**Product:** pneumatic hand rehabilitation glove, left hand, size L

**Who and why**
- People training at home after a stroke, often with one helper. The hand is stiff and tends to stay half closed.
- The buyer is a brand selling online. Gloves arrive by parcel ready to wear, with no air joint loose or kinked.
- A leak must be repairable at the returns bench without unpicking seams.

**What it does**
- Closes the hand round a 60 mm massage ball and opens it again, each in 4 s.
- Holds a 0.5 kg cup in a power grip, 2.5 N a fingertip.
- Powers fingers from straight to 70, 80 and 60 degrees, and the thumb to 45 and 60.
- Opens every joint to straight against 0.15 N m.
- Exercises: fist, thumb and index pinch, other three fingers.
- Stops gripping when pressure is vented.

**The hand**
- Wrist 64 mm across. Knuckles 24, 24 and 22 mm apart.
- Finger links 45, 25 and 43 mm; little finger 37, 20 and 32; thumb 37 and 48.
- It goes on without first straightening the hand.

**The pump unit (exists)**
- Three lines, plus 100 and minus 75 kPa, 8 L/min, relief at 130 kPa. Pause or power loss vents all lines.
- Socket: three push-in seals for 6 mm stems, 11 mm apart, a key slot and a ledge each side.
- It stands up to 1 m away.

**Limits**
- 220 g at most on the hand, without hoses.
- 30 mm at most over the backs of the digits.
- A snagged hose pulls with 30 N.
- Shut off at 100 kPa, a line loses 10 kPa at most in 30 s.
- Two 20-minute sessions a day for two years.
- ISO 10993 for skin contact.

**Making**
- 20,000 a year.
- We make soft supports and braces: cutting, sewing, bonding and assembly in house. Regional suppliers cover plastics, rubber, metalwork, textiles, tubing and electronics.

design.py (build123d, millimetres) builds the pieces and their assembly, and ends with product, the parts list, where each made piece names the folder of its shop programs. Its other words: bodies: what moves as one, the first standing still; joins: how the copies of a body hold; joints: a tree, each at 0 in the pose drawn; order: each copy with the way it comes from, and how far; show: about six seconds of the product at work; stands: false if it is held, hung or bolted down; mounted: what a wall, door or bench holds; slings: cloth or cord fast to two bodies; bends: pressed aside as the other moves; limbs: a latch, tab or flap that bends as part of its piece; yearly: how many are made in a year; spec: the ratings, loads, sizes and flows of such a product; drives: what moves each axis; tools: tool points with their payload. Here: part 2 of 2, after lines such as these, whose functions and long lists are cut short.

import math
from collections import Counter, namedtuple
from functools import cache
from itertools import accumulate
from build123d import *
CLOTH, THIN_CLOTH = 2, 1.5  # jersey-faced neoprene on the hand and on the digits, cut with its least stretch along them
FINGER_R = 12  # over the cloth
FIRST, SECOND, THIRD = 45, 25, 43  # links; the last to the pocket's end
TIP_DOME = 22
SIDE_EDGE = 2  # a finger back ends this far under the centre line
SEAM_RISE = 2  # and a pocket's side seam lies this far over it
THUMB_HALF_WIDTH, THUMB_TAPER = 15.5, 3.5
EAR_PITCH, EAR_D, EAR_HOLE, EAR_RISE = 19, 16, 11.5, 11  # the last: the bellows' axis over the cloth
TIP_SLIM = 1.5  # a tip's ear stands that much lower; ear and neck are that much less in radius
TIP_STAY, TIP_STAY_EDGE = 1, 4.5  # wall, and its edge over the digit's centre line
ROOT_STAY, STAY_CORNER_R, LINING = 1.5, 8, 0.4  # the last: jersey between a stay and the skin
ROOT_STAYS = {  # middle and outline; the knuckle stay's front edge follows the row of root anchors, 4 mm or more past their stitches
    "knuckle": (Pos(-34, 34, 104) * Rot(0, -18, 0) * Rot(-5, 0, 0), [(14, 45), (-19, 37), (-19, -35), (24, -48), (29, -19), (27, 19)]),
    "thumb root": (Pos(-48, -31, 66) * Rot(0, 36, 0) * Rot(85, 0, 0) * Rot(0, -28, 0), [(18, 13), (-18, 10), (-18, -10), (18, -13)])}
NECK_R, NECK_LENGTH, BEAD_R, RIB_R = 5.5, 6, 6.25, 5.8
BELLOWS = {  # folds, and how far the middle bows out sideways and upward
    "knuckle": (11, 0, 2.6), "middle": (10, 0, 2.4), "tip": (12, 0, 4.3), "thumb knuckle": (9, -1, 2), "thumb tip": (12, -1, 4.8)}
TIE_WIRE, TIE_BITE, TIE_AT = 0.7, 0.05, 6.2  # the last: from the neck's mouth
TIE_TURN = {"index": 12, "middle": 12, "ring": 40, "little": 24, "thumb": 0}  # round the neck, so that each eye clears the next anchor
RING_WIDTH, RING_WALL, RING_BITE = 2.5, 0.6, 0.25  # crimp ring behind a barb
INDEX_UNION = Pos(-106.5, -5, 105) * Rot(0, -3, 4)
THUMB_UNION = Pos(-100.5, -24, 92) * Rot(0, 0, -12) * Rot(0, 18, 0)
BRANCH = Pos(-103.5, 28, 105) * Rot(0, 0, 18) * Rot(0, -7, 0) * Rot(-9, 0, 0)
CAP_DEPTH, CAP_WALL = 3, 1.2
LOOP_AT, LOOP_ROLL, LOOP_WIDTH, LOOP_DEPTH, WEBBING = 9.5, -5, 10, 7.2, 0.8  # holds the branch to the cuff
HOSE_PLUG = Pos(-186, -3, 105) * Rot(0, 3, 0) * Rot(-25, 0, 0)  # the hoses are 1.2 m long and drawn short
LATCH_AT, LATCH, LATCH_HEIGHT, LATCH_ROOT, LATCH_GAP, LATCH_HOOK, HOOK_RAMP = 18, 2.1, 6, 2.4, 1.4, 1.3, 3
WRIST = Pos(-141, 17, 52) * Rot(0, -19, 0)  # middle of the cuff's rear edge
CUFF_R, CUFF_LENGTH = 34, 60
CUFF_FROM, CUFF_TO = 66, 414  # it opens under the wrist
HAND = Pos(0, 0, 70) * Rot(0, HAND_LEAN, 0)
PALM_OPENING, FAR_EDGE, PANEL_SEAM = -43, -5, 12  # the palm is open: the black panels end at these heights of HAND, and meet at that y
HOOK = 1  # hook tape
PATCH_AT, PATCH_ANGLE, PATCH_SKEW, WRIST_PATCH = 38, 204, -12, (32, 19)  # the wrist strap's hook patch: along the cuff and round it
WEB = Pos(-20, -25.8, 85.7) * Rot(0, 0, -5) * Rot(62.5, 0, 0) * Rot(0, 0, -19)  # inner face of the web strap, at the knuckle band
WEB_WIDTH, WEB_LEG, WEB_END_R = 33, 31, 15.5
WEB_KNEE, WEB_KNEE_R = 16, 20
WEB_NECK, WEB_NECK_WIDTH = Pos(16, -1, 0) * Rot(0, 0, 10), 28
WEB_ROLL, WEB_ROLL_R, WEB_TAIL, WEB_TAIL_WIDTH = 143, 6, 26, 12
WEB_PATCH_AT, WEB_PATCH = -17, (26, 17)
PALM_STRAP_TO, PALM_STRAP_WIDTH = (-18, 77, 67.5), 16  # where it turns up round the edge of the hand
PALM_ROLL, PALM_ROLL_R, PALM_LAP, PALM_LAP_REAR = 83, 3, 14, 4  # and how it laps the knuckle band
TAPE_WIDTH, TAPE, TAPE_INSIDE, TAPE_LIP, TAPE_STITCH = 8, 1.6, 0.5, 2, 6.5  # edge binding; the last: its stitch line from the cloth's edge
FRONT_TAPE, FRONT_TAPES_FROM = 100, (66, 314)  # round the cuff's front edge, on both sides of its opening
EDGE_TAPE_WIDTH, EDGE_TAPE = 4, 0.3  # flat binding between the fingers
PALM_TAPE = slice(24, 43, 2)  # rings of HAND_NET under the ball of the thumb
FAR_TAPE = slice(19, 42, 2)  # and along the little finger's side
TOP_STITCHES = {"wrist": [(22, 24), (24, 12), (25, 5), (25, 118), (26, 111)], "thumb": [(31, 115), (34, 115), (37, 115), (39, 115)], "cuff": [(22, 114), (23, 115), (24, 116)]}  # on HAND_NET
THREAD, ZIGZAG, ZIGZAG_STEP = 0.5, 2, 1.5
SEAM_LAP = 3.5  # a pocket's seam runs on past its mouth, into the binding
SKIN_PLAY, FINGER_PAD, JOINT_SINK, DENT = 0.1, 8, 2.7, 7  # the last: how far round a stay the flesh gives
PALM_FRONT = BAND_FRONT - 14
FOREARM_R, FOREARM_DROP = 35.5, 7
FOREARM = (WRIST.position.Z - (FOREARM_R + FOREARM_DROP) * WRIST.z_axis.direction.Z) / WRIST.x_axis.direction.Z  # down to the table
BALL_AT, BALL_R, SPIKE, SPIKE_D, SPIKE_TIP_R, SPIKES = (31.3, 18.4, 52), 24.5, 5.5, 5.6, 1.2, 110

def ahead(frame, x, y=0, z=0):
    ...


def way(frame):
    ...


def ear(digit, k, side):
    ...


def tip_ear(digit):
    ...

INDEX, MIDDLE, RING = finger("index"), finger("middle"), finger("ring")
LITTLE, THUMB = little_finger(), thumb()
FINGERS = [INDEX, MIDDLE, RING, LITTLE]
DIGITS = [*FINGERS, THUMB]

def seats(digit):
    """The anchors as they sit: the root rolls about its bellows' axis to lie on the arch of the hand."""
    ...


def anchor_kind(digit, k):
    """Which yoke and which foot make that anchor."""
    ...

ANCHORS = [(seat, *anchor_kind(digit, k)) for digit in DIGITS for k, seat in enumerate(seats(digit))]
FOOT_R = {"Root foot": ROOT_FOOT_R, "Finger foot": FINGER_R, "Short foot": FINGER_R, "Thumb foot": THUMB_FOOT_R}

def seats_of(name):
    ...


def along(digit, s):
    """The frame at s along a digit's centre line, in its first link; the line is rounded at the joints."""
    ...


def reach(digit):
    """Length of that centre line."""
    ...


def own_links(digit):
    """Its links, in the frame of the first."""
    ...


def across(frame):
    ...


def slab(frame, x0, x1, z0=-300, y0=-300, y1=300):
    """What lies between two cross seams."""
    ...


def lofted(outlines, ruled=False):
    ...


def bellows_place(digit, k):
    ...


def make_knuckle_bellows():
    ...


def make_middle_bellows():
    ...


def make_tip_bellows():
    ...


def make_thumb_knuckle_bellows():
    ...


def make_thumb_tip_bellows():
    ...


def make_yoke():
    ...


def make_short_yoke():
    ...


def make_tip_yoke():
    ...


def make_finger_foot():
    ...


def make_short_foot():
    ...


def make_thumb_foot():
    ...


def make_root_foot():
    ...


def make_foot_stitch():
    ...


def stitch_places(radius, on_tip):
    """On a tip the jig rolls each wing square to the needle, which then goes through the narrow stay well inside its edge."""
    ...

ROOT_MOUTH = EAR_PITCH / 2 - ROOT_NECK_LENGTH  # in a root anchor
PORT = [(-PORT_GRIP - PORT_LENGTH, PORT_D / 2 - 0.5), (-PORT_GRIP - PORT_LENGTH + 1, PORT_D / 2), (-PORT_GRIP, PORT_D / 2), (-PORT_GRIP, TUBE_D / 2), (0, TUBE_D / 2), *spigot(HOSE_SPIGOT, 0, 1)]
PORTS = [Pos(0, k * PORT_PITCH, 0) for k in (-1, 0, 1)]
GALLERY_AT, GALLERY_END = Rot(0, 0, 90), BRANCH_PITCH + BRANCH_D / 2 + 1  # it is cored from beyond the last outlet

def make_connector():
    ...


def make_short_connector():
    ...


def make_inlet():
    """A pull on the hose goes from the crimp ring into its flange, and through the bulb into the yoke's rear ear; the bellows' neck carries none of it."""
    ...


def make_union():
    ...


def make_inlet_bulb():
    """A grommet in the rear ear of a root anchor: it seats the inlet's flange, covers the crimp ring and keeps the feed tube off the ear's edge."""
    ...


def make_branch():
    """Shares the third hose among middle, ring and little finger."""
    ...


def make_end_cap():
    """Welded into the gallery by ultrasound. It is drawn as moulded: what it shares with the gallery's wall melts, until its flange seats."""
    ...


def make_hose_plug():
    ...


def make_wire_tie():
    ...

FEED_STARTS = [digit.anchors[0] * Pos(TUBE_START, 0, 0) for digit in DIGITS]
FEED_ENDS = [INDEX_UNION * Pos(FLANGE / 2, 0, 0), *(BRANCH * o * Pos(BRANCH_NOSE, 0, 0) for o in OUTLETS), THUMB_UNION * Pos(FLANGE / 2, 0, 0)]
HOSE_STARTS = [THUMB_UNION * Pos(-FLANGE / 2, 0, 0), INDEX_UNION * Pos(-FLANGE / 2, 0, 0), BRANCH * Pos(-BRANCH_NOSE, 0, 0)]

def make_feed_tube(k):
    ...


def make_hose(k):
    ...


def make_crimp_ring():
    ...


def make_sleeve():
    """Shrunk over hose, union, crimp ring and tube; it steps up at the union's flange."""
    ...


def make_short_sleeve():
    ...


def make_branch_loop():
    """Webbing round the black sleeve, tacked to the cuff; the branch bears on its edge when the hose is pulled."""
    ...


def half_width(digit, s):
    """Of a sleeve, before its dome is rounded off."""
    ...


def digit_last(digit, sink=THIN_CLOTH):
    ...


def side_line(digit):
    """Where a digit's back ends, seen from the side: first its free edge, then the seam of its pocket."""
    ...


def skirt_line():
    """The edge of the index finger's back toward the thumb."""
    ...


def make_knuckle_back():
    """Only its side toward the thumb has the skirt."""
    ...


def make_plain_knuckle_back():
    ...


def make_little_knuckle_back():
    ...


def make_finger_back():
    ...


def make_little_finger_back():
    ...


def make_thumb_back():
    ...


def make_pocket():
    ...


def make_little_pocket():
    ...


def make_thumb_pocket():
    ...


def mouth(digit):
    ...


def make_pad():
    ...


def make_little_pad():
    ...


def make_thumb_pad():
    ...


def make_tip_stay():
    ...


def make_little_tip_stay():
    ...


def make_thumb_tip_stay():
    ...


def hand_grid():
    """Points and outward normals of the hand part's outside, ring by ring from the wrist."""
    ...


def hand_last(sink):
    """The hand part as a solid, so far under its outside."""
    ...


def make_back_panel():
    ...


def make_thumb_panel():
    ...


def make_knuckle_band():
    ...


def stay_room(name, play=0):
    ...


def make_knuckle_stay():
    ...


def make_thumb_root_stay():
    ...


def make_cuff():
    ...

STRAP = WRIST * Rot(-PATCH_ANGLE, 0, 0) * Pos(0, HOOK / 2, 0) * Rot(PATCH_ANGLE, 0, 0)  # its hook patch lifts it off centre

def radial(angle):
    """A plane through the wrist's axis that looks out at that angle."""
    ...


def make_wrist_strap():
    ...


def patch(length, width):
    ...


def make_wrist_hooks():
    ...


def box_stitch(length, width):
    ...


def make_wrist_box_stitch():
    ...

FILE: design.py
def after_roll(angle, radius):
    """Where a strap's inner face goes on after rolling inward."""
    return Pos(0, 0, -radius) * Rot(0, angle, 0) * Pos(0, 0, radius)


WEB_MIDDLE = [(0, WEB_WIDTH / 2), (0, -WEB_WIDTH / 2), *(tuple(ahead(WEB_NECK, 0, side * WEB_NECK_WIDTH / 2))[:2] for side in (-1, 1))]
WEB_END = [(0, WEB_NECK_WIDTH / 2), (0, -WEB_NECK_WIDTH / 2), (WEB_TAIL, -WEB_NECK_WIDTH / 2), (WEB_TAIL, WEB_TAIL_WIDTH - WEB_NECK_WIDTH / 2)]


def web_leg():
    with BuildSketch() as leg:
        with BuildLine():
            ThreePointArc((-WEB_LEG, WEB_END_R), (-WEB_LEG - WEB_END_R, 0), (-WEB_LEG, -WEB_END_R))
            Polyline((-WEB_LEG, -WEB_END_R), (0, -WEB_WIDTH / 2), (0, WEB_WIDTH / 2), (-WEB_LEG, WEB_END_R))
        make_face()
    return leg.sketch


def make_web_strap():
    """From the palm strap round the web of the thumb onto the thumb panel."""
    leg, middle = web_leg(), after_roll(WEB_KNEE, WEB_KNEE_R)
    neck = middle * WEB_NECK
    with BuildPart() as part:
        extrude(leg, amount=CLOTH, dir=(0, 0, 1))
        for start, width, angle, radius in ((Location(), WEB_WIDTH, WEB_KNEE, WEB_KNEE_R), (neck, WEB_NECK_WIDTH, WEB_ROLL, WEB_ROLL_R)):
            with BuildSketch(across(start)):
                Rectangle(width, CLOTH, align=(Align.CENTER, Align.MIN))
            revolve(axis=(start * Pos(0, 0, -radius)).y_axis, revolution_arc=angle)
        with BuildSketch(Plane(middle)):
            Polygon(*WEB_MIDDLE, align=None)
        extrude(amount=CLOTH)
        with BuildSketch(Plane(neck * after_roll(WEB_ROLL, WEB_ROLL_R))):
            Polygon(*WEB_END, align=None)
        extrude(amount=CLOTH)
    return part.part


def palm_strap_place():
    """It runs from the slanted end of the web strap straight across the palm; gives its frame, its length and the slant of that end."""
    tail = WEB * after_roll(WEB_KNEE, WEB_KNEE_R) * WEB_NECK * after_roll(WEB_ROLL, WEB_ROLL_R)
    rear, front = (ahead(tail, *WEB_END[k], CLOTH) for k in (-1, 0))
    middle = rear + (front - rear).normalized() * PALM_STRAP_WIDTH / 2
    run = Vector(PALM_STRAP_TO) - middle
    return Location(Plane(middle, x_dir=run, z_dir=run.cross(front - rear))), run.length, (rear - middle).dot(run.normalized())


PALM_STRAP, PALM_SPAN, PALM_SLANT = palm_strap_place()
PALM_EDGE = PALM_STRAP_WIDTH / 2
PALM_RUN = [(PALM_SPAN, PALM_EDGE), (-PALM_SLANT, PALM_EDGE), (PALM_SLANT, -PALM_EDGE), (PALM_SPAN, -PALM_EDGE)]
PALM_TAB = [(0, -PALM_EDGE), (PALM_LAP_REAR, -PALM_EDGE), (PALM_LAP, PALM_LAP - PALM_LAP_REAR - PALM_EDGE), (PALM_LAP, PALM_EDGE), (0, PALM_EDGE)]


def make_palm_strap():
    """With the web strap it closes the open palm, and draws the knuckle band tight round any hand of the size."""
    turn = Pos(PALM_SPAN, 0, 0)
    with BuildPart() as part:
        for frame, outline in ((Location(), PALM_RUN), (turn * after_roll(PALM_ROLL, PALM_ROLL_R), PALM_TAB)):
            with BuildSketch(Plane(frame)):
                Polygon(*outline, align=None)
            extrude(amount=CLOTH)
        with BuildSketch(across(turn)):
            Rectangle(PALM_STRAP_WIDTH, CLOTH, align=(Align.CENTER, Align.MIN))
        revolve(axis=(turn * Pos(0, 0, -PALM_ROLL_R)).y_axis, revolution_arc=PALM_ROLL)
    return part.part


def make_web_hooks():
    outline = patch(*WEB_PATCH)
    with BuildPart() as part:
        extrude(outline, amount=HOOK)
    return part.part


def make_web_box_stitch():
    stitch = box_stitch(*WEB_PATCH)
    with BuildPart() as part:
        extrude(stitch, amount=THREAD / 2)
    return part.part


def tape_section(place, cloth=CLOTH):
    """Binding tape folded over an edge; place gives the point for a distance in from the edge and a height over the cloth."""
    puffed = [(TAPE_WIDTH, 0), (TAPE_WIDTH - 1, TAPE * 0.6), (TAPE_WIDTH / 2, TAPE), (0.5, TAPE * 0.75), (-1.3, -cloth / 2), (-0.3, -cloth - TAPE_INSIDE * 0.8), (TAPE_LIP, -cloth - TAPE_INSIDE)]
    origin = place(0, 0)
    plane = Plane(origin, z_dir=(place(TAPE_WIDTH, 0) - origin).cross(place(TAPE_WIDTH / 2, TAPE) - origin))
    outside, slot, lie = ([place(*p).project_to_plane(plane) for p in row] for row in (puffed, [puffed[-1], (TAPE_LIP, -cloth), (0, -cloth), (0, 0)], [(TAPE_WIDTH * k / 3, 0) for k in range(4)]))
    return Wire([*(Edge.make_spline(row, parameters=list(range(len(row)))) for row in (outside, lie)), *(Edge.make_line(a, b) for a, b in zip(slot, slot[1:]))])


def stitch_section(place, cloth=CLOTH):
    """The lockstitch that holds a binding, through the tape into the cloth."""
    return Wire.make_polygon([place(TAPE_STITCH, -cloth / 2), place(TAPE_STITCH + THREAD * 0.75, TAPE - THREAD / 2), place(TAPE_STITCH - THREAD * 0.75, TAPE)])


def cuff_tape(start, end, x, side, outline=tape_section):
    section = Face(outline(lambda d, h: Vector(x + side * d, CUFF_R + h, 0).rotate(Axis.X, -start)))
    with BuildPart() as part:
        revolve(section, axis=Axis((0, 0, 0), (-1, 0, 0)), revolution_arc=end - start)
    return part.part


def make_cuff_binding():
    return cuff_tape(CUFF_FROM, CUFF_TO, 0, 1)


def make_cuff_binding_stitch():
    return cuff_tape(CUFF_FROM, CUFF_TO, 0, 1, stitch_section)


def make_front_binding():
    return cuff_tape(0, FRONT_TAPE, CUFF_LENGTH, -1)


def on_finger(s, w, h):
    """A point h over the near side of the index finger's cloth, s along it and w up from its centre line."""
    turn = max(w, 0) / FINGER_R
    return ahead(along(INDEX, s), 0, -(FINGER_R + h) * math.cos(turn), (FINGER_R + h) * math.sin(turn) + min(w, 0))


def finger_tape(outline):
    arc, last = skirt_line().edges().filter_by(GeomType.CIRCLE).sort_by(SortBy.RADIUS)[-1], mouth(INDEX) - 3
    edge = [(p, (p - arc.arc_center).normalized()) for p in sorted((arc @ (k / 5) for k in range(6)), key=lambda p: p.X)]
    edge += [(edge[5][0] + Vector((last - edge[5][0].X) * k / 8, 0, SIDE_EDGE * max(k - 6, 0) / 2), Vector(0, 0, 1)) for k in range(1, 9)]
    return lofted([outline(lambda d, h: on_finger(p.X + d * n.X, p.Z + d * n.Z, h), THIN_CLOTH) for p, n in edge])


def make_finger_binding():
    return finger_tape(tape_section)


def make_finger_binding_stitch():
    return finger_tape(stitch_section)


def edge_tape(digit):
    """Folded flat over the free edge of a finger's back, from the knuckle to the pocket."""
    line = side_line(digit)
    path = line.trim(FIRST / line.length, (FIRST + mouth(digit) - SEAM_LAP) / line.length)
    with BuildPart() as part:
        with BuildSketch(Plane.YZ):
            with Locations((0, -SIDE_EDGE - EDGE_TAPE)):
                Rectangle(THIN_CLOTH + 2 * EDGE_TAPE, EDGE_TAPE_WIDTH, align=(Align.CENTER, Align.MIN))
            with Locations((0, -SIDE_EDGE)):
                Rectangle(THIN_CLOTH, EDGE_TAPE_WIDTH, align=(Align.CENTER, Align.MIN), mode=Mode.SUBTRACT)
        sweep(path=path)
    return part.part


def make_edge_binding():
    return edge_tape(INDEX)


def make_little_edge_binding():
    return edge_tape(LITTLE)


def bound_edges(digit):
    return [digit.links[0] * Pos(0, side * (digit.r - THIN_CLOTH / 2), 0) for side in (() if digit is THUMB else (1,) if digit is INDEX else (-1, 1))]


def opening_tape(rings, level, side):
    """Along the palm's opening: side 1 under the ball of the thumb, side -1 along the little finger's edge."""
    def section(row):
        row = row[::side]
        height = [(p - HAND.position).dot(HAND.z_axis.direction) - level for p, n in row]
        k = max(k for k, h in enumerate(height[:-1]) if h < 0 <= height[k + 1])
        t, steps = height[k] / (height[k] - height[k + 1]), round(TAPE_WIDTH / (row[k + 1][0] - row[k][0]).length)
        edge, inner = (row[i % len(row)][0] * (1 - t) + row[(i + 1) % len(row)][0] * t for i in (k, k + steps))
        inward = (inner - edge).normalized()
        out = inward.cross(row[k + 1][1]).cross(inward).normalized()
        return tape_section(lambda d, h: edge + inward * (d - TAPE_LIP) + out * (h + TAPE_INSIDE))

    return lofted([section(row) for row in hand_grid()[rings]])


def make_palm_binding():
    return opening_tape(PALM_TAPE, PALM_OPENING, 1)


def make_far_binding():
    return opening_tape(FAR_TAPE, FAR_EDGE, -1)


def make_top_stitch(name):
    with BuildPart() as part:
        with BuildLine() as path:
            Spline([hand_grid()[i][k][0] for i, k in TOP_STITCHES[name]])
        with BuildSketch(path.line ^ 0):
            Circle(THREAD * 0.75)
        sweep(path=path.line)
    return part.part


def zigzag(digit):
    """The seam between a pocket and its pad: down one side, round the end and up the other."""
    edge, start = side_line(digit), reach(digit) - digit.dome
    first, full = mouth(digit) + (SEAM_RISE if digit is THUMB else -SEAM_LAP), math.sqrt(1 - (SEAM_RISE / digit.r) ** 2)
    side = [(first + (start - first) * k / 8, 1) for k in range(8)] + [(start + digit.dome * full * math.sin(a), math.cos(a)) for a in map(math.radians, range(0, 90, 12))]
    points = [edge.closest_points(along(digit, s).position)[0] + Vector(0, f * full * half_width(digit, s)) for s, f in side]
    line = Edge.make_spline(points + [Vector(p.X, -p.Y, p.Z) for p in points[::-1]])
    count, sections = 2 * round(line.length / ZIGZAG_STEP / 2), []
    for k in range(count + 1):
        at, on = line @ (k / count), line % (k / count)
        up = min((along(digit, s) for s, f in side), key=lambda frame: (frame.position - at).length).z_axis.direction
        frame = Plane(at, x_dir=on.cross(up).cross(on), z_dir=on)
        sections.append(Wire.make_rect(1.4 * THREAD, THIN_CLOTH, frame).translate(frame.x_dir * (ZIGZAG * (k % 2 - 0.5)) + frame.y_dir * (THIN_CLOTH - THREAD * 0.8) / 2))
    return lofted(sections, ruled=True)


def make_pocket_seam():
    return zigzag(INDEX)


def make_little_pocket_seam():
    return zigzag(LITTLE)


def make_thumb_seam():
    return zigzag(THUMB)


# ================================================================ the wearer's hand, as a jointed dummy, and the ball
SKIN = THIN_CLOTH + SKIN_PLAY  # under the outside of a sleeve


def finger_base(digit, x0, x1, sink):
    with BuildPart() as part:
        with BuildSketch(across(digit.links[0] * Pos(x0, 0, -FINGER_PAD / 2))):
            SlotCenterToCenter(FINGER_PAD, 2 * (digit.r - sink), rotation=90)
        extrude(amount=x1 - x0)
    return part.part


def make_palm():
    bones, bases = ([finger_base(digit, *sizes) for digit in FINGERS] for sizes in ((-32, -6, SKIN + 1.5), (-10.5, 0, SKIN)))
    dents = [stay_room(name, DENT) - hand_last(CLOTH + ROOT_STAY + LINING) for name in ROOT_STAYS]
    wrist_r = CUFF_R - CLOTH - TAPE_INSIDE - SKIN_PLAY
    with BuildPart() as arm:
        for x, drop, r in ((-FOREARM, FOREARM_DROP, FOREARM_R), (-3, 0, wrist_r), (2.5, 0, wrist_r), (6, 0, wrist_r - CLOTH - 1)):
            with BuildSketch(across(WRIST * Pos(x, 0, -drop))):
                Circle(r)
        loft(ruled=True)
    with BuildPart() as part:
        add([slab(HAND, -200, PALM_FRONT), *bones])
        add(hand_last(CLOTH + SKIN_PLAY), mode=Mode.INTERSECT)
        with BuildSketch(across(THUMB.links[0])):
            Ellipse(THUMB_HALF_WIDTH + SKIN_PLAY, FINGER_R + SKIN_PLAY)
        extrude(amount=-7, mode=Mode.SUBTRACT)
        add([arm.part, *bases])
        with BuildSketch(across(THUMB.links[0])):
            Ellipse(THUMB_HALF_WIDTH - SKIN - 1, FINGER_R - SKIN - 0.5)
        extrude(amount=-9)
        add(dents, mode=Mode.SUBTRACT)
        for digit in DIGITS:
            with Locations(digit.links[0]):
                Sphere(digit.r - JOINT_SINK + SKIN_PLAY, rotation=(0, 90, 0), mode=Mode.SUBTRACT)
    return part.part


def phalanx(digit, k):
    """One link of a digit, in the frame of its first; it starts with a ball and ends in the next one's socket."""
    joints = [Location(), *(link * Rot(0, -angle / 2, 0) for link, angle in zip(own_links(digit)[1:], digit.pose[1:]))]
    whole, length, r = digit_last(digit, SKIN), digit.lengths[0], digit.r - SKIN
    nail = slab(own_links(digit)[-1], JOINT_SINK, 100, digit.stay_edge - SKIN_PLAY) - digit_last(digit, THIN_CLOTH + TIP_STAY + LINING)
    with BuildPart() as part:
        add(whole)
        add(slab(joints[k], SKIN_PLAY, 100), mode=Mode.INTERSECT)
        if k == 0 and digit is not THUMB:
            for s, drop, less in ((SKIN_PLAY, FINGER_PAD, 0.3), (length / 2, FINGER_PAD + 1.5, 1), (length, FINGER_PAD / 4, 2)):
                with BuildSketch(Plane.YZ.offset(s)):
                    with Locations((0, -drop)):
                        Circle(r - less)
            loft()
        with Locations(joints[k]):
            Sphere(digit.r - JOINT_SINK, rotation=(0, 90, 0))
        if k + 1 < len(joints):
            add(slab(joints[k + 1], 0, 100), mode=Mode.SUBTRACT)
            with Locations(joints[k + 1]):
                Sphere(digit.r - JOINT_SINK + SKIN_PLAY, rotation=(0, 90, 0), mode=Mode.SUBTRACT)
        else:
            add(nail, mode=Mode.SUBTRACT)
    return part.part


def make_ball():
    """Massage ball; the spikes that finger and thumb press on are squeezed flat."""
    grips = [((digit.links[0] * along(digit, s)).inverse(), half_width(digit, s), math.sqrt(1 - (max(s - reach(digit) + TIP_DOME, 0) / TIP_DOME) ** 2))
             for digit in (INDEX, MIDDLE, THUMB) for s in range(10, int(reach(digit)), 2)]

    def free(point):
        return all(abs(p.X) > 2 or math.hypot(p.Y / (width * f + SPIKE_TIP_R), p.Z / (FINGER_R * f + SPIKE_TIP_R)) > 1 for frame, width, f in grips for p in [(frame * Pos(point)).position])

    spikes = []
    for k in range(SPIKES):
        out = Vector(1, 0, 0).rotate(Axis.Y, math.degrees(math.asin((2 * k + 1) / SPIKES - 1))).rotate(Axis.Z, 137.5 * k)
        heights = [h / 2 for h in range(round(2 * SPIKE), 3, -1) if free(Vector(BALL_AT) + out * (BALL_R + h / 2 - SPIKE_TIP_R))]
        if heights:
            with BuildPart() as spike:
                Cone(SPIKE_D / 2, SPIKE_TIP_R + 0.1, heights[0] + 0.5, align=(Align.CENTER, Align.CENTER, Align.MIN))
                fillet(spike.edges().sort_by(Axis.Z)[-1], SPIKE_TIP_R)
            spikes.append(Plane(out * (BALL_R - 0.5), z_dir=out) * spike.part)
    with BuildPart() as part:
        Sphere(BALL_R)
        add(spikes)
    return part.part


if __name__ == "__main__":
    yoke_, short_yoke, tip_yoke, foot_stitch = make_yoke(), make_short_yoke(), make_tip_yoke(), make_foot_stitch()
    root_foot, finger_foot, short_foot, thumb_foot = make_root_foot(), make_finger_foot(), make_short_foot(), make_thumb_foot()
    knuckle_bellows, middle_bellows, tip_bellows = make_knuckle_bellows(), make_middle_bellows(), make_tip_bellows()
    connector, short_connector, inlet, bulb, wire_tie = make_connector(), make_short_connector(), make_inlet(), make_inlet_bulb(), make_wire_tie()
    union, sleeve, crimp_ring = make_union(), make_sleeve(), make_crimp_ring()
    plain_knuckle_back, finger_back, pocket_, pad_, tip_stay_ = make_plain_knuckle_back(), make_finger_back(), make_pocket(), make_pad(), make_tip_stay()
    pocket_seam, front_binding, edge_binding, little_edge_binding = make_pocket_seam(), make_front_binding(), make_edge_binding(), make_little_edge_binding()
    first, second, third = (phalanx(INDEX, k) for k in range(3))
    assembly = Compound(children=[
        Location() * make_back_panel(),  # Back panel-1
        Location() * make_thumb_panel(),  # Thumb panel-1
        Location() * make_knuckle_band(),  # Knuckle band-1
        Location() * make_knuckle_stay(),  # Knuckle stay-1
        Location() * make_thumb_root_stay(),  # Thumb root stay-1
        Location() * make_top_stitch("wrist"),  # Wrist top stitch-1
        Location() * make_top_stitch("thumb"),  # Thumb top stitch-1
        Location() * make_top_stitch("cuff"),  # Cuff top stitch-1
        WRIST * make_cuff(),  # Cuff-1
        STRAP * make_wrist_strap(),  # Wrist strap-1
        WEB * make_web_strap(),  # Web strap-1
        PALM_STRAP * make_palm_strap(),  # Palm strap-1
        WRIST * make_wrist_hooks(),  # Wrist hooks-1
        STRAP * make_wrist_box_stitch(),  # Wrist box stitch-1
        WEB * Pos(WEB_PATCH_AT, 0, -HOOK) * make_web_hooks(),  # Web hooks-1
        WEB * Pos(WEB_PATCH_AT, 0, CLOTH) * make_web_box_stitch(),  # Web box stitch-1
        WRIST * make_cuff_binding(),  # Cuff binding-1
        WRIST * make_cuff_binding_stitch(),  # Cuff binding stitch-1
        *[WRIST * Rot(-angle, 0, 0) * front_binding for angle in FRONT_TAPES_FROM],  # Front binding
        Location() * make_palm_binding(),  # Palm binding-1
        Location() * make_far_binding(),  # Far binding-1
        INDEX.links[0] * make_finger_binding(),  # Finger binding-1
        INDEX.links[0] * make_finger_binding_stitch(),  # Finger binding stitch-1
        *[at * edge_binding for d in FINGERS[:3] for at in bound_edges(d)],  # Edge binding
        *[at * little_edge_binding for at in bound_edges(LITTLE)],  # Little edge binding
        *[d.links[0] * pocket_seam for d in FINGERS[:3]],  # Pocket seam
        LITTLE.links[0] * make_little_pocket_seam(),  # Little pocket seam-1
        THUMB.links[0] * make_thumb_seam(),  # Thumb seam-1
        INDEX.links[0] * make_knuckle_back(),  # Knuckle back-1
        *[d.links[0] * plain_knuckle_back for d in (MIDDLE, RING)],  # Plain knuckle back
        *[d.links[0] * finger_back for d in FINGERS[:3]],  # Finger back
        *[d.links[0] * pocket_ for d in FINGERS[:3]],  # Pocket
        *[d.links[0] * pad_ for d in FINGERS[:3]],  # Pad
        *[d.links[0] * tip_stay_ for d in FINGERS[:3]],  # Tip stay
        LITTLE.links[0] * make_little_knuckle_back(),  # Little knuckle back-1
        LITTLE.links[0] * make_little_finger_back(),  # Little finger back-1
        LITTLE.links[0] * make_little_pocket(),  # Little pocket-1
        LITTLE.links[0] * make_little_pad(),  # Little pad-1
        LITTLE.links[0] * make_little_tip_stay(),  # Little tip stay-1
        THUMB.links[0] * make_thumb_back(),  # Thumb back-1
        THUMB.links[0] * make_thumb_pocket(),  # Thumb pocket-1
        THUMB.links[0] * make_thumb_pad(),  # Thumb pad-1
        THUMB.links[0] * make_thumb_tip_stay(),  # Thumb tip stay-1
        *[a * yoke_ for a in seats_of("Yoke")],  # Yoke
        *[a * short_yoke for a in seats_of("Short yoke")],  # Short yoke
        *[a * tip_yoke for a in seats_of("Tip yoke")],  # Tip yoke
        *[a * root_foot for a in seats_of("Root foot")],  # Root foot
        *[a * finger_foot for a in seats_of("Finger foot")],  # Finger foot
        *[a * short_foot for a in seats_of("Short foot")],  # Short foot
        *[a * thumb_foot for a in seats_of("Thumb foot")],  # Thumb foot
        *[a * at * foot_stitch for a, yoke_name, foot_name in ANCHORS for at in stitch_places(FOOT_R[foot_name], yoke_name == "Tip yoke")],  # Foot stitch
        *[bellows_place(d, 0) * knuckle_bellows for d in FINGERS],  # Knuckle bellows
        *[bellows_place(d, 1) * middle_bellows for d in FINGERS],  # Middle bellows
        *[bellows_place(d, 2) * tip_bellows for d in FINGERS],  # Tip bellows
        bellows_place(THUMB, 0) * make_thumb_knuckle_bellows(),  # Thumb knuckle bellows-1
        bellows_place(THUMB, 1) * make_thumb_tip_bellows(),  # Thumb tip bellows-1
        *[a * connector for d in (INDEX, MIDDLE, RING, THUMB) for a in d.anchors[1:-1]],  # Connector
        *[a * short_connector for a in seats_of("Short yoke")],  # Short connector
        *[d.anchors[0] * inlet for d in DIGITS],  # Inlet
        *[ear(d, 0, -1) * bulb for d in DIGITS],  # Inlet bulb
        *[seats(d)[0] * Pos(ROOT_MOUTH + TIE_AT, 0, 0) * Rot(TIE_TURN[d.name], 0, 0) * Rot(90, 90, 0) * wire_tie for d in DIGITS],  # Wire tie
        *[at * crimp_ring for start, end in zip(FEED_STARTS, FEED_ENDS) for at in (start * Rot(0, 0, 180), end)],  # Crimp ring
        Location() * make_feed_tube(0),  # Index tube-1
        Location() * make_feed_tube(1),  # Middle tube-1
        Location() * make_feed_tube(2),  # Ring tube-1
        Location() * make_feed_tube(3),  # Little tube-1
        Location() * make_feed_tube(4),  # Thumb tube-1
        *[at * union for at in (INDEX_UNION, THUMB_UNION)],  # Union
        INDEX_UNION * sleeve,  # Grey sleeve-1
        THUMB_UNION * sleeve,  # Red sleeve-1
        HOSE_STARTS[2] * make_short_sleeve(),  # Black sleeve-1
        BRANCH * make_branch(),  # Branch-1
        Location() * make_hose(0),  # Thumb hose-1
        Location() * make_hose(1),  # Index hose-1
        Location() * make_hose(2),  # Finger hose-1
        HOSE_PLUG * make_hose_plug(),  # Hose plug-1
        BRANCH * GALLERY_AT * Pos(GALLERY_END, 0, 0) * make_end_cap(),  # End cap-1
        BRANCH * Pos(-LOOP_AT, 0, 0) * Rot(LOOP_ROLL, 0, 0) * make_branch_loop(),  # Branch loop-1
        Location() * make_palm(),  # Palm-1
        *[d.links[0] * first for d in FINGERS[:3]],  # First phalanx
        *[d.links[0] * second for d in FINGERS[:3]],  # Second phalanx
        *[d.links[0] * third for d in FINGERS[:3]],  # Third phalanx
        LITTLE.links[0] * phalanx(LITTLE, 0),  # Little first phalanx-1
        LITTLE.links[0] * phalanx(LITTLE, 1),  # Little second phalanx-1
        LITTLE.links[0] * phalanx(LITTLE, 2),  # Little third phalanx-1
        THUMB.links[0] * phalanx(THUMB, 0),  # Thumb first phalanx-1
        THUMB.links[0] * phalanx(THUMB, 1),  # Thumb second phalanx-1
        Pos(BALL_AT) * make_ball(),  # Ball-1
    ])

# ================================================================ product
BLUE, BLACK = "#1e6fd9", "#1c1c1e"
Chain = namedtuple("Chain", "digit yokes feet stitches bellows connectors cloth bindings bones pad seam stay inlet bulb tie tube rings")
COUNTED = Counter()


def copies(*names):
    """The next copy of each of these pieces."""
    found = []
    for name in map(str.capitalize, names):
        COUNTED[name] += 1
        found.append(f"{name}-{COUNTED[name]}")
    return found


def chain(digit):
    """The names of the copies on one digit, from the root out."""
    own, links = f"{digit.name} " if digit is THUMB or digit is LITTLE else "", len(digit.links)
    yokes, feet = zip(*(anchor_kind(digit, k) for k in range(links + 1)))
    backs = ["back"] if digit is THUMB else ["knuckle back" if own or digit is INDEX else "plain knuckle back", "finger back"]
    return Chain(digit, copies(*yokes), copies(*feet), [copies("foot stitch", "foot stitch") for name in feet], copies(*(f"{kind} bellows" for kind in digit.bellows)),
                 copies(*["short connector" if digit is LITTLE else "connector"] * (links - 1)), copies(*(own + name for name in (*backs, "pocket"))),
                 copies(*[f"{own}edge binding"] * len(bound_edges(digit))), copies(*(f"{own}{name} phalanx" for name in ("first", "second", "third")[:links])),
                 *copies(f"{own}pad", "thumb seam" if digit is THUMB else f"{own}pocket seam", f"{own}tip stay", "inlet", "inlet bulb", "wire tie", f"{digit.name} tube"),
                 copies("crimp ring", "crimp ring"))


CHAINS = [chain(digit) for digit in DIGITS]
PRESSURE, RELIEF, BELLOWS_AREA = 1, 1.3, 210  # bar at work and at the pump's relief valve; effective mm2 of a fold
# A bellows has a rate of 0.6 to 0.7 N/mm, so that as a straight column it would squirm at 1.1 to 1.75 bar; its folds stay round at five times full vacuum.
# Against a blocked joint at 1 bar it arches away from the hand, and pushes with 11 to 16 N in the grasp and 24 N on a straight joint. That push returns through the cloth, 6.4 mm over the joint's axis.
# Vented, it rests 10 to 15 degrees from straight, and draws the grasp open with 0.09 to 0.13 N m.
# Vacuum opens the grasp with 0.27 to 0.37 N m and holds a straight joint with 0.18 to 0.22, where a fold has 1.27 mm or more.
# Rated and peak N m about the cloth's line, in the grasp as drawn and less the bellows' own spring, and degrees a second:
RATINGS = {"knuckle": (0.27, 0.36, 30), "middle": (0.22, 0.34, 35), "tip": (0.16, 0.21, 25), "thumb knuckle": (0.26, 0.39, 20), "thumb tip": (0.21, 0.24, 25)}
HOSE_PULL = 30  # N of a snagged hose
OPEN, STROKE = (1, 1, 0.8), 1.5


def xyz(vector):
    return [round(v, 3) for v in vector]


def made(name, material, finish, **more):
    return {name: {"folder": name.lower().replace(" ", "_"), "material": material, "finish": finish, **more}}


def bought(name, what, material, finish, grams, **more):
    return {name: {"bought": what, "material": material, "finish": finish, "grams": grams, **more}}


def put(name, toward, travel):
    return {"put": [name], "from": xyz(toward), "travel": travel}


def link_name(digit, k):
    return "hand" if k < 0 else f"{digit.name} {('first', 'second', 'third')[k]} link"


def joint_name(digit, k):
    return f"{digit.name} {'knuckle' if k == 0 else 'end joint' if k + 1 == len(digit.links) else 'middle joint'}"


def grasp(opening, digits=DIGITS):
    return {joint_name(d, k): round(-opening * share * angle) for d in digits for k, (angle, share) in enumerate(zip(d.pose, OPEN))}


# ---------------------------------------------------------------- made and bought pieces
pieces = {}
for name in ("Back panel", "Thumb panel", "Cuff", "Wrist hooks", "Web hooks"):
    pieces |= made(name, "fabric", f"{BLACK} fabric")
for name in ("Knuckle band", "Wrist strap", "Web strap", "Palm strap", "Knuckle back", "Plain knuckle back", "Finger back", "Pocket", "Pad",
             "Little knuckle back", "Little finger back", "Little pocket", "Little pad", "Thumb back", "Thumb pocket", "Thumb pad"):
    pieces |= made(name, "fabric", f"{BLUE} fabric")
for kind in BELLOWS:
    pieces |= made(f"{kind.capitalize()} bellows", "LDPE", "black rubber", flexible=True)  # the elastomer grade: polyethylene plastomer, 45 Shore D, modulus 120 MPa
for name in ("Yoke", "Short yoke", "Tip yoke"):
    pieces |= made(name, "aluminium 5052-H32", "bright aluminium")
pieces |= made("Wire tie", "stainless steel 304", "stainless steel")
for name in FOOT_R:
    pieces |= made(name, "ABS", "black plastic")
for name in ("Knuckle stay", "Thumb root stay", "Tip stay", "Little tip stay", "Thumb tip stay"):
    pieces |= made(name, "PP", "black plastic")  # the needle goes through it; the jersey that covers it toward the skin is left out
for name in ("Connector", "Short connector", "Inlet", "Union", "Branch", "End cap", "Hose plug"):
    pieces |= made(name, "acetal (POM)", "black plastic")
pieces |= made("Inlet bulb", "rubber EPDM", "black rubber")
for name, length, grams in (("Cuff", 215, 1.2), ("Front", 65, 0.4), ("Palm", 62, 0.4), ("Far", 70, 0.4), ("Finger", 55, 0.3)):
    pieces |= bought(f"{name} binding", f"ribbed elastic binding tape 16 x {length}, {name.lower()} edge", "fabric", f"{BLACK} fabric", grams)
for name, length in (("Edge binding", 53), ("Little edge binding", 43)):
    pieces |= bought(name, f"flat elastic binding tape 10 x {length}", "fabric", f"{BLACK} fabric", 0.1)
pieces |= bought("Branch loop", f"black polyester webbing {LOOP_WIDTH} x 50", "fabric", f"{BLACK} fabric", 0.3)
for name, length in (("Pocket seam", 120), ("Little pocket seam", 95), ("Thumb seam", 155), ("Wrist box stitch", 100), ("Web box stitch", 85),
                     ("Wrist top stitch", 60), ("Thumb top stitch", 25), ("Cuff top stitch", 10), ("Cuff binding stitch", 215), ("Finger binding stitch", 65)):
    colour, shade = ("grey", "#55555a") if "top" in name else ("black", "#303034") if "binding" in name else ("blue", "#134a9e")
    pieces |= bought(name, f"{colour} polyester thread Tex 45, {'zigzag' if 'seam' in name else 'lockstitch'} {length} mm", "fabric", f"{shade} fabric", round(0.0004 * length, 3))
pieces |= bought("Foot stitch", "black bonded nylon thread Tex 45, three stitches", "fabric", f"{BLACK} fabric", 0.01)

for digit, length in zip(DIGITS, (76, 70, 74, 71, 58)):
    pieces |= bought(f"{digit.name.title()} tube", f"black silicone tube 8 x 5, 70 Shore A, {length} long, {digit.name}", "silicone", "black rubber", round(0.035 * length, 1))
for name in ("Thumb", "Index", "Finger"):
    pieces |= bought(f"{name} hose", f"blue polyurethane air hose 8 x 5, {name.lower()} line", "TPU", "#1560d0 plastic", 3)
for name, length, finish in (("Grey", 25, "#c3d2d6"), ("Red", 25, "#e06450"), ("Black", 13, BLACK)):
    pieces |= bought(f"{name} sleeve", f"{name.lower()} heat-shrink sleeve 12/6 x {length}", "TPE", f"{finish} plastic", round(0.025 * length, 1))
pieces |= bought("Crimp ring", f"aluminium hose crimp ring 10 x {RING_WIDTH}", "aluminium 5052-H32", "black paint", 0.1)
DUMMY = {"Palm": 190, "First phalanx": 7, "Second phalanx": 3, "Third phalanx": 4, "Little first phalanx": 5, "Little second phalanx": 2, "Little third phalanx": 3,
         "Thumb first phalanx": 6, "Thumb second phalanx": 6}
for name, grams in DUMMY.items():
    pieces |= bought(name, "jointed dummy hand, left, size L", "PVC", "#e2b99b plastic", grams, prop=True)
pieces |= bought("Ball", "spiked massage ball 60", "PVC", "#0aa0f0 plastic", 25, prop=True)

# ---------------------------------------------------------------- the wearer's joints are the hinges; each has a bellows over it and cloth across it
# A bellows is listed with the link that it pushes, though it bends between two
bodies = {"hand": ["Palm-1"], "ball": ["Ball-1"]}
joints = [{"name": "ball", "type": "slide", "on": "hand", "moves": "ball", "at": list(BALL_AT), "axis": [-0.45, 0.82, -0.35], "range": [0, 60], "loose": True}]  # only the grasp holds it
drives, slings, tools, flows = [], [], [], []
TOP_STITCH_COPIES = copies(*(f"{name} top stitch" for name in TOP_STITCHES))
joins = [[a, b, "sew"] for a, b in (
    ("Thumb panel-1", "Back panel-1"), *((name, f"{side} panel-1") for name in ("Cuff-1", "Knuckle band-1") for side in ("Back", "Thumb")),
    *(("Knuckle stay-1", name) for name in ("Back panel-1", "Thumb panel-1", "Knuckle band-1")), ("Thumb root stay-1", "Thumb panel-1"), *((name, "Thumb panel-1") for name in TOP_STITCH_COPIES),
    ("Wrist strap-1", "Cuff-1"), ("Wrist hooks-1", "Wrist strap-1"), ("Wrist box stitch-1", "Wrist strap-1"), ("Branch loop-1", "Cuff-1"),
    ("Palm strap-1", "Knuckle band-1"), ("Web strap-1", "Palm strap-1"), ("Web hooks-1", "Web strap-1"), ("Web box stitch-1", "Web strap-1"),
    ("Cuff binding stitch-1", "Cuff binding-1"), ("Finger binding stitch-1", "Finger binding-1"),
    ("Cuff binding-1", "Cuff-1"), ("Front binding-1", "Cuff-1"), ("Front binding-2", "Cuff-1"), ("Palm binding-1", "Thumb panel-1"), ("Far binding-1", "Back panel-1"))]
joins += [["Wrist hooks-1", "Cuff-1", "sew"], ["Web hooks-1", "Thumb panel-1", "sew"]]  # hook and loop, which the wearer closes and opens
CHAINS[0].bindings.extend(["Finger binding-1", "Finger binding stitch-1"])
for c in CHAINS:
    d, ends = c.digit, [c.inlet, *c.connectors]
    joins += [[a, b, "sew"] for a, b in zip(c.cloth, ["Knuckle band-1", *c.cloth])]
    for k, link in enumerate(d.links):
        name, parent, child = joint_name(d, k), link_name(d, k - 1), link_name(d, k)
        bodies[child] = [c.bones[k], c.cloth[k], c.bellows[k], c.yokes[k + 1], c.feet[k + 1], *c.stitches[k + 1], *ends[k + 1:k + 2]]
        joints.append({"name": name, "type": "hinge", "on": parent, "moves": child, "at": xyz(link.position), "axis": xyz(link.y_axis.direction),
                       "range": [-d.pose[k], d.range[k] - d.pose[k]], "flexes": c.bellows[k]})
        rated, peak, speed = RATINGS[d.bellows[k]]
        # The joints on one air line share its pressure and can't be set singly
        drives.append({"joint": name, "by": [ends[k], c.bellows[k]], "rated": rated, "peak": peak, "speed": speed})
        slings += [[c.cloth[k], parent, link_name(d, k + 1) if 0 < k < len(d.links) - 1 else child]]  # a finger back runs over two joints
        joins += [[c.bellows[k], end, "press"] for end in ends[k:k + 2]]  # the shank stretches the bore 4% and the barb 11%; once relaxed the barb grips with 2.5 bar, and with 2 in a bore that is 0.2 too wide
        joins += [[c.bellows[k], yoke_name, "press"] for yoke_name in c.yokes[k:k + 2]]  # the neck is 0.2 tight in the ear, which lies between the last fold and a bead
    bodies[child] += [c.pad, c.seam, c.stay]
    slings += [[c.pad, parent, child], [c.seam, parent, child]]
    bodies[link_name(d, 0)] += c.bindings
    slings += [[binding, link_name(d, 0), link_name(d, 1)] for binding in c.bindings]
    joins += [[binding, cloth, "sew"] for binding in c.bindings for cloth in c.cloth[:2]]
    joins += [[c.stay, c.cloth[-1], "sew"], [c.seam, c.pad, "sew"], *([name, cloth, "sew"] for name in (c.pad, c.seam) for cloth in c.cloth[-2:])]
    for yoke_name, foot_name, stitches, cloth in zip(c.yokes, c.feet, c.stitches, ["Thumb panel-1" if d is THUMB or d is INDEX else "Back panel-1", *c.cloth]):
        joins += [[foot_name, yoke_name, "glue"], [foot_name, cloth, "glue"], *([stitch, name, "sew"] for stitch in stitches for name in (foot_name, cloth))]
    joins += [[stitch, stay, "sew"] for k, stay in ((0, "Thumb root stay-1" if d is THUMB else "Knuckle stay-1"), (-1, c.stay)) for stitch in c.stitches[k]]
    if d in FINGERS[:3]:
        joins += [[c.feet[0], "Knuckle band-1", "glue"]]  # these feet lie across the band's seam, which the stay bridges
    joins += [[c.bulb, c.yokes[0], "snap"], [c.bulb, c.inlet, "press"], [c.tube, c.inlet, "press"]]
    joins += [[c.tie, c.bellows[0], "tie"], [c.tie, c.inlet, "tie"], *([name, c.tube, "crimp"] for name in c.rings)]  # each squeezes the wall under it by a fifth, behind a barb
    tools.append({"on": c.pad, "at": xyz(ahead(d.links[-1], d.lengths[-1] - d.dome, 0, -d.r)), "payload_kg": 0.25})  # estimate: one digit's share of a full cup
    port = PORTS[0 if d is THUMB else 1 if d is INDEX else 2]
    flows.append({"of": "air", "bar": PRESSURE, "in": xyz(ahead(HOSE_PLUG * port, PORT[0][0] + 1)), "out": xyz(ahead(tip_ear(d), -NECK_LENGTH)), "bore": 2.5})
joins += [[a, b, "press"] for a, b in (  # over their barbs the hoses are stretched 20%, the silicone tubes 50%
    ("Union-1", "Index tube-1"), ("Union-1", "Index hose-1"), ("Union-2", "Thumb tube-1"), ("Union-2", "Thumb hose-1"),
    *(("Branch-1", line) for line in ("Middle tube-1", "Ring tube-1", "Little tube-1", "Finger hose-1")), *(("Hose plug-1", f"{line} hose-1") for line in ("Thumb", "Index", "Finger")))]
joins += [["End cap-1", "Branch-1", "weld"]]
joins += [["Grey sleeve-1", "Union-1", "press"], ["Red sleeve-1", "Union-2", "press"], ["Black sleeve-1", "Finger hose-1", "press"]]  # shrunk on with hot air
# Pinched, each latch of the plug swings its hook clear of the pump unit's socket
LATCH_ROOM = LATCH / 2 + (LATCH_HOOK + LATCH_GAP) / 2
limbs = [{"name": f"plug latch {k + 1}", "of": "Hose plug-1", "box": [[PORT[0][0] - 1, y - LATCH_ROOM, -LATCH_HEIGHT], [-LATCH_ROOT - 1, y + LATCH_ROOM, LATCH_HEIGHT]],
          "at": xyz(ahead(HOSE_PLUG, -LATCH_ROOT - 1, y)), "axis": xyz(HOSE_PLUG.z_axis.direction * side), "range": [0, 5]}
         for k, side in enumerate((-1, 1)) for y in [side * (LATCH_AT + LATCH / 2)]]

# ---------------------------------------------------------------- all sewing first, then the air lines, and last the hand
def anchor_steps(c, k):
    """A foot is glued on its yoke. A tacker's jig then holds it in its place on the open panel, and stitches it on through cloth and stay."""
    group, up = f"{c.digit.name} anchor {k + 1}", seats(c.digit)[k].z_axis.direction
    return [{"group": group, "steps": [{"put": [c.yokes[k]]}, put(c.feet[k], up, 22)]}, put(f"@{group}", up, 25), {"put": c.stitches[k], "in_place": "threaded"}]


def wound(*names):
    return [{"put": [name], "in_place": "wound"} for name in names]


def through_ear(name, anchor, travel):
    return {"put": [name], "path": [xyz(way(anchor) * travel), xyz(anchor.z_axis.direction * 25)]}


order = [{"put": ["Back panel-1"]}, put("Thumb panel-1", (0, -1, 0), 20), put("Knuckle band-1", way(HAND), 20), {"put": TOP_STITCH_COPIES, "in_place": "threaded"},
         put("Knuckle stay-1", (0, 0, -1), 80), put("Thumb root stay-1", (0, 0.8, -0.6), 80)]
for c in CHAINS:
    order += anchor_steps(c, 0)
for c in CHAINS:
    d, inside = c.digit, -c.digit.links[-1].z_axis.direction
    steps = [{"put": [c.cloth[0]]}, *(put(cloth, way(link), 30) for cloth, link in zip(c.cloth[1:], d.links[1:])), *({"put": [name], "in_place": "threaded" if "stitch" in name else "wound"} for name in c.bindings),
             put(c.stay, inside, 20)]
    for k in range(len(d.links)):
        steps += anchor_steps(c, k + 1)
    steps += [put(c.pad, inside + way(d.links[-1]), 30), {"put": [c.seam], "in_place": "threaded"}]
    order += [{"group": f"{d.name} sleeve", "steps": steps}, put(f"@{d.name} sleeve", way(d.links[0]), 30)]
order += [put("Cuff-1", -way(WRIST), 70), *wound("Cuff binding-1", "Front binding-1", "Front binding-2", "Palm binding-1", "Far binding-1"),
          {"put": ["Cuff binding stitch-1"], "in_place": "threaded"}, put("Palm strap-1", PALM_STRAP.z_axis.direction, 20)]
for strap, face in (("Wrist", (STRAP * Location(radial(PATCH_ANGLE))).z_axis.direction), ("Web", WEB.z_axis.direction)):
    order += [put(f"{strap} hooks-1", face, 10), *wound(f"{strap} strap-1"), {"put": [f"{strap} box stitch-1"], "in_place": "threaded"}]
# With the sleeve folded away at the joint, each bellows is squeezed short and its necks are pushed through the ears; a leaking one is changed the same way
for c in CHAINS:
    anchors = seats(c.digit)
    # Inlet, rings and bulb go on the tube on the bench, where the inlet's ring is crimped. Then the tube is drawn back through the rear ear until the bulb snaps in
    order += [{"put": [c.tube], "in_place": "threaded"}, *({"put": [name], "along": c.tube} for name in (c.inlet, c.rings[0], c.bulb, c.rings[1]))]
    for k, name in enumerate(c.bellows):
        order += [put(name, bellows_place(c.digit, k).z_axis.direction, 30), *(through_ear(end, anchors[k + 1], c.digit.pitches[k + 1] + 1) for end in c.connectors[k:k + 1])]
    order += [{"put": [c.tie], "in_place": "tied"}]
order += [{"group": "branch", "steps": [{"put": ["Branch-1"]}, put("End cap-1", way(BRANCH * GALLERY_AT), 2 * CAP_DEPTH)]}]
for line, fitting, sleeve_name, start in zip(("Thumb", "Index", "Finger"), ("Union-2", "Union-1", "@branch"), ("Red", "Grey", "Black"), HOSE_STARTS):
    order += [put(fitting, -way(start), 12), put(f"{line} hose-1", -way(start), 12), {"put": [f"{sleeve_name} sleeve-1"], "along": f"{line} hose-1"}]
order += [*wound("Branch loop-1"), put("Hose plug-1", -way(HOSE_PLUG), 12)]
# The hand is laid in through the open palm and cuff; then each pocket is pulled over its fingertip and the straps are closed
order += [{"put": ["Palm-1", *(bone for c in CHAINS for bone in c.bones)], "path": [[-4.5, 3.2, -3.5], [-10, 1, -16], [-60, 35, -72]]}, put("Ball-1", joints[0]["axis"], 60)]

# Supply: one pump unit in a cabinet of its own, +100 and -75 kPa, 8 L/min, relief at 130 kPa; its pause key vents every line. The keyed hose plug latches into it.
# Red line: thumb. Grey line: index finger. Black line, through the branch: middle, ring and little finger. The glove carries no wire, sensor or board.
product = {
    "name": "Pneumatic hand rehabilitation glove",
    "yearly": 20000,
    "pieces": pieces,
    "bodies": bodies,
    "joins": joins,
    "joints": joints,
    "drives": drives,
    "slings": slings,
    "limbs": limbs,
    "bends": [*([c.pad, c.bones[0]] for c in CHAINS[:4]), ["Thumb back-1", "Thumb second phalanx-1"], ["Thumb back-1", "Thumb tip stay-1"], ["Knuckle band-1", "Thumb first phalanx-1"]],  # elastic cloth that folds where the digit presses on it
    "tools": tools,
    "order": order,
    "show": [{"move": move, "seconds": STROKE} for move in (grasp(1), grasp(0), grasp(1), grasp(0, [THUMB, INDEX]), grasp(0, FINGERS[1:]))],
    "spec": {"grams": 190,
             "flows": flows,
             "loads": [*({"in": name, "bar": RELIEF} for name in ("Knuckle bellows-1", "Branch-1", "Hose plug-1")),
                       {"on": "Inlet-1", "newtons": HOSE_PULL, "way": xyz(-way(FEED_STARTS[0])), "at": xyz(FEED_STARTS[0].position)},
                       {"on": "Tip yoke-1", "newtons": round(RELIEF / 10 * BELLOWS_AREA), "way": xyz(way(INDEX.anchors[-1])), "at": xyz(ahead(tip_ear(INDEX), 0, EAR_D / 2 - TIP_SLIM - 1))}]},
    "stands": False,
    "mounted": ["Palm-1"],  # the wearer's arm carries it
}
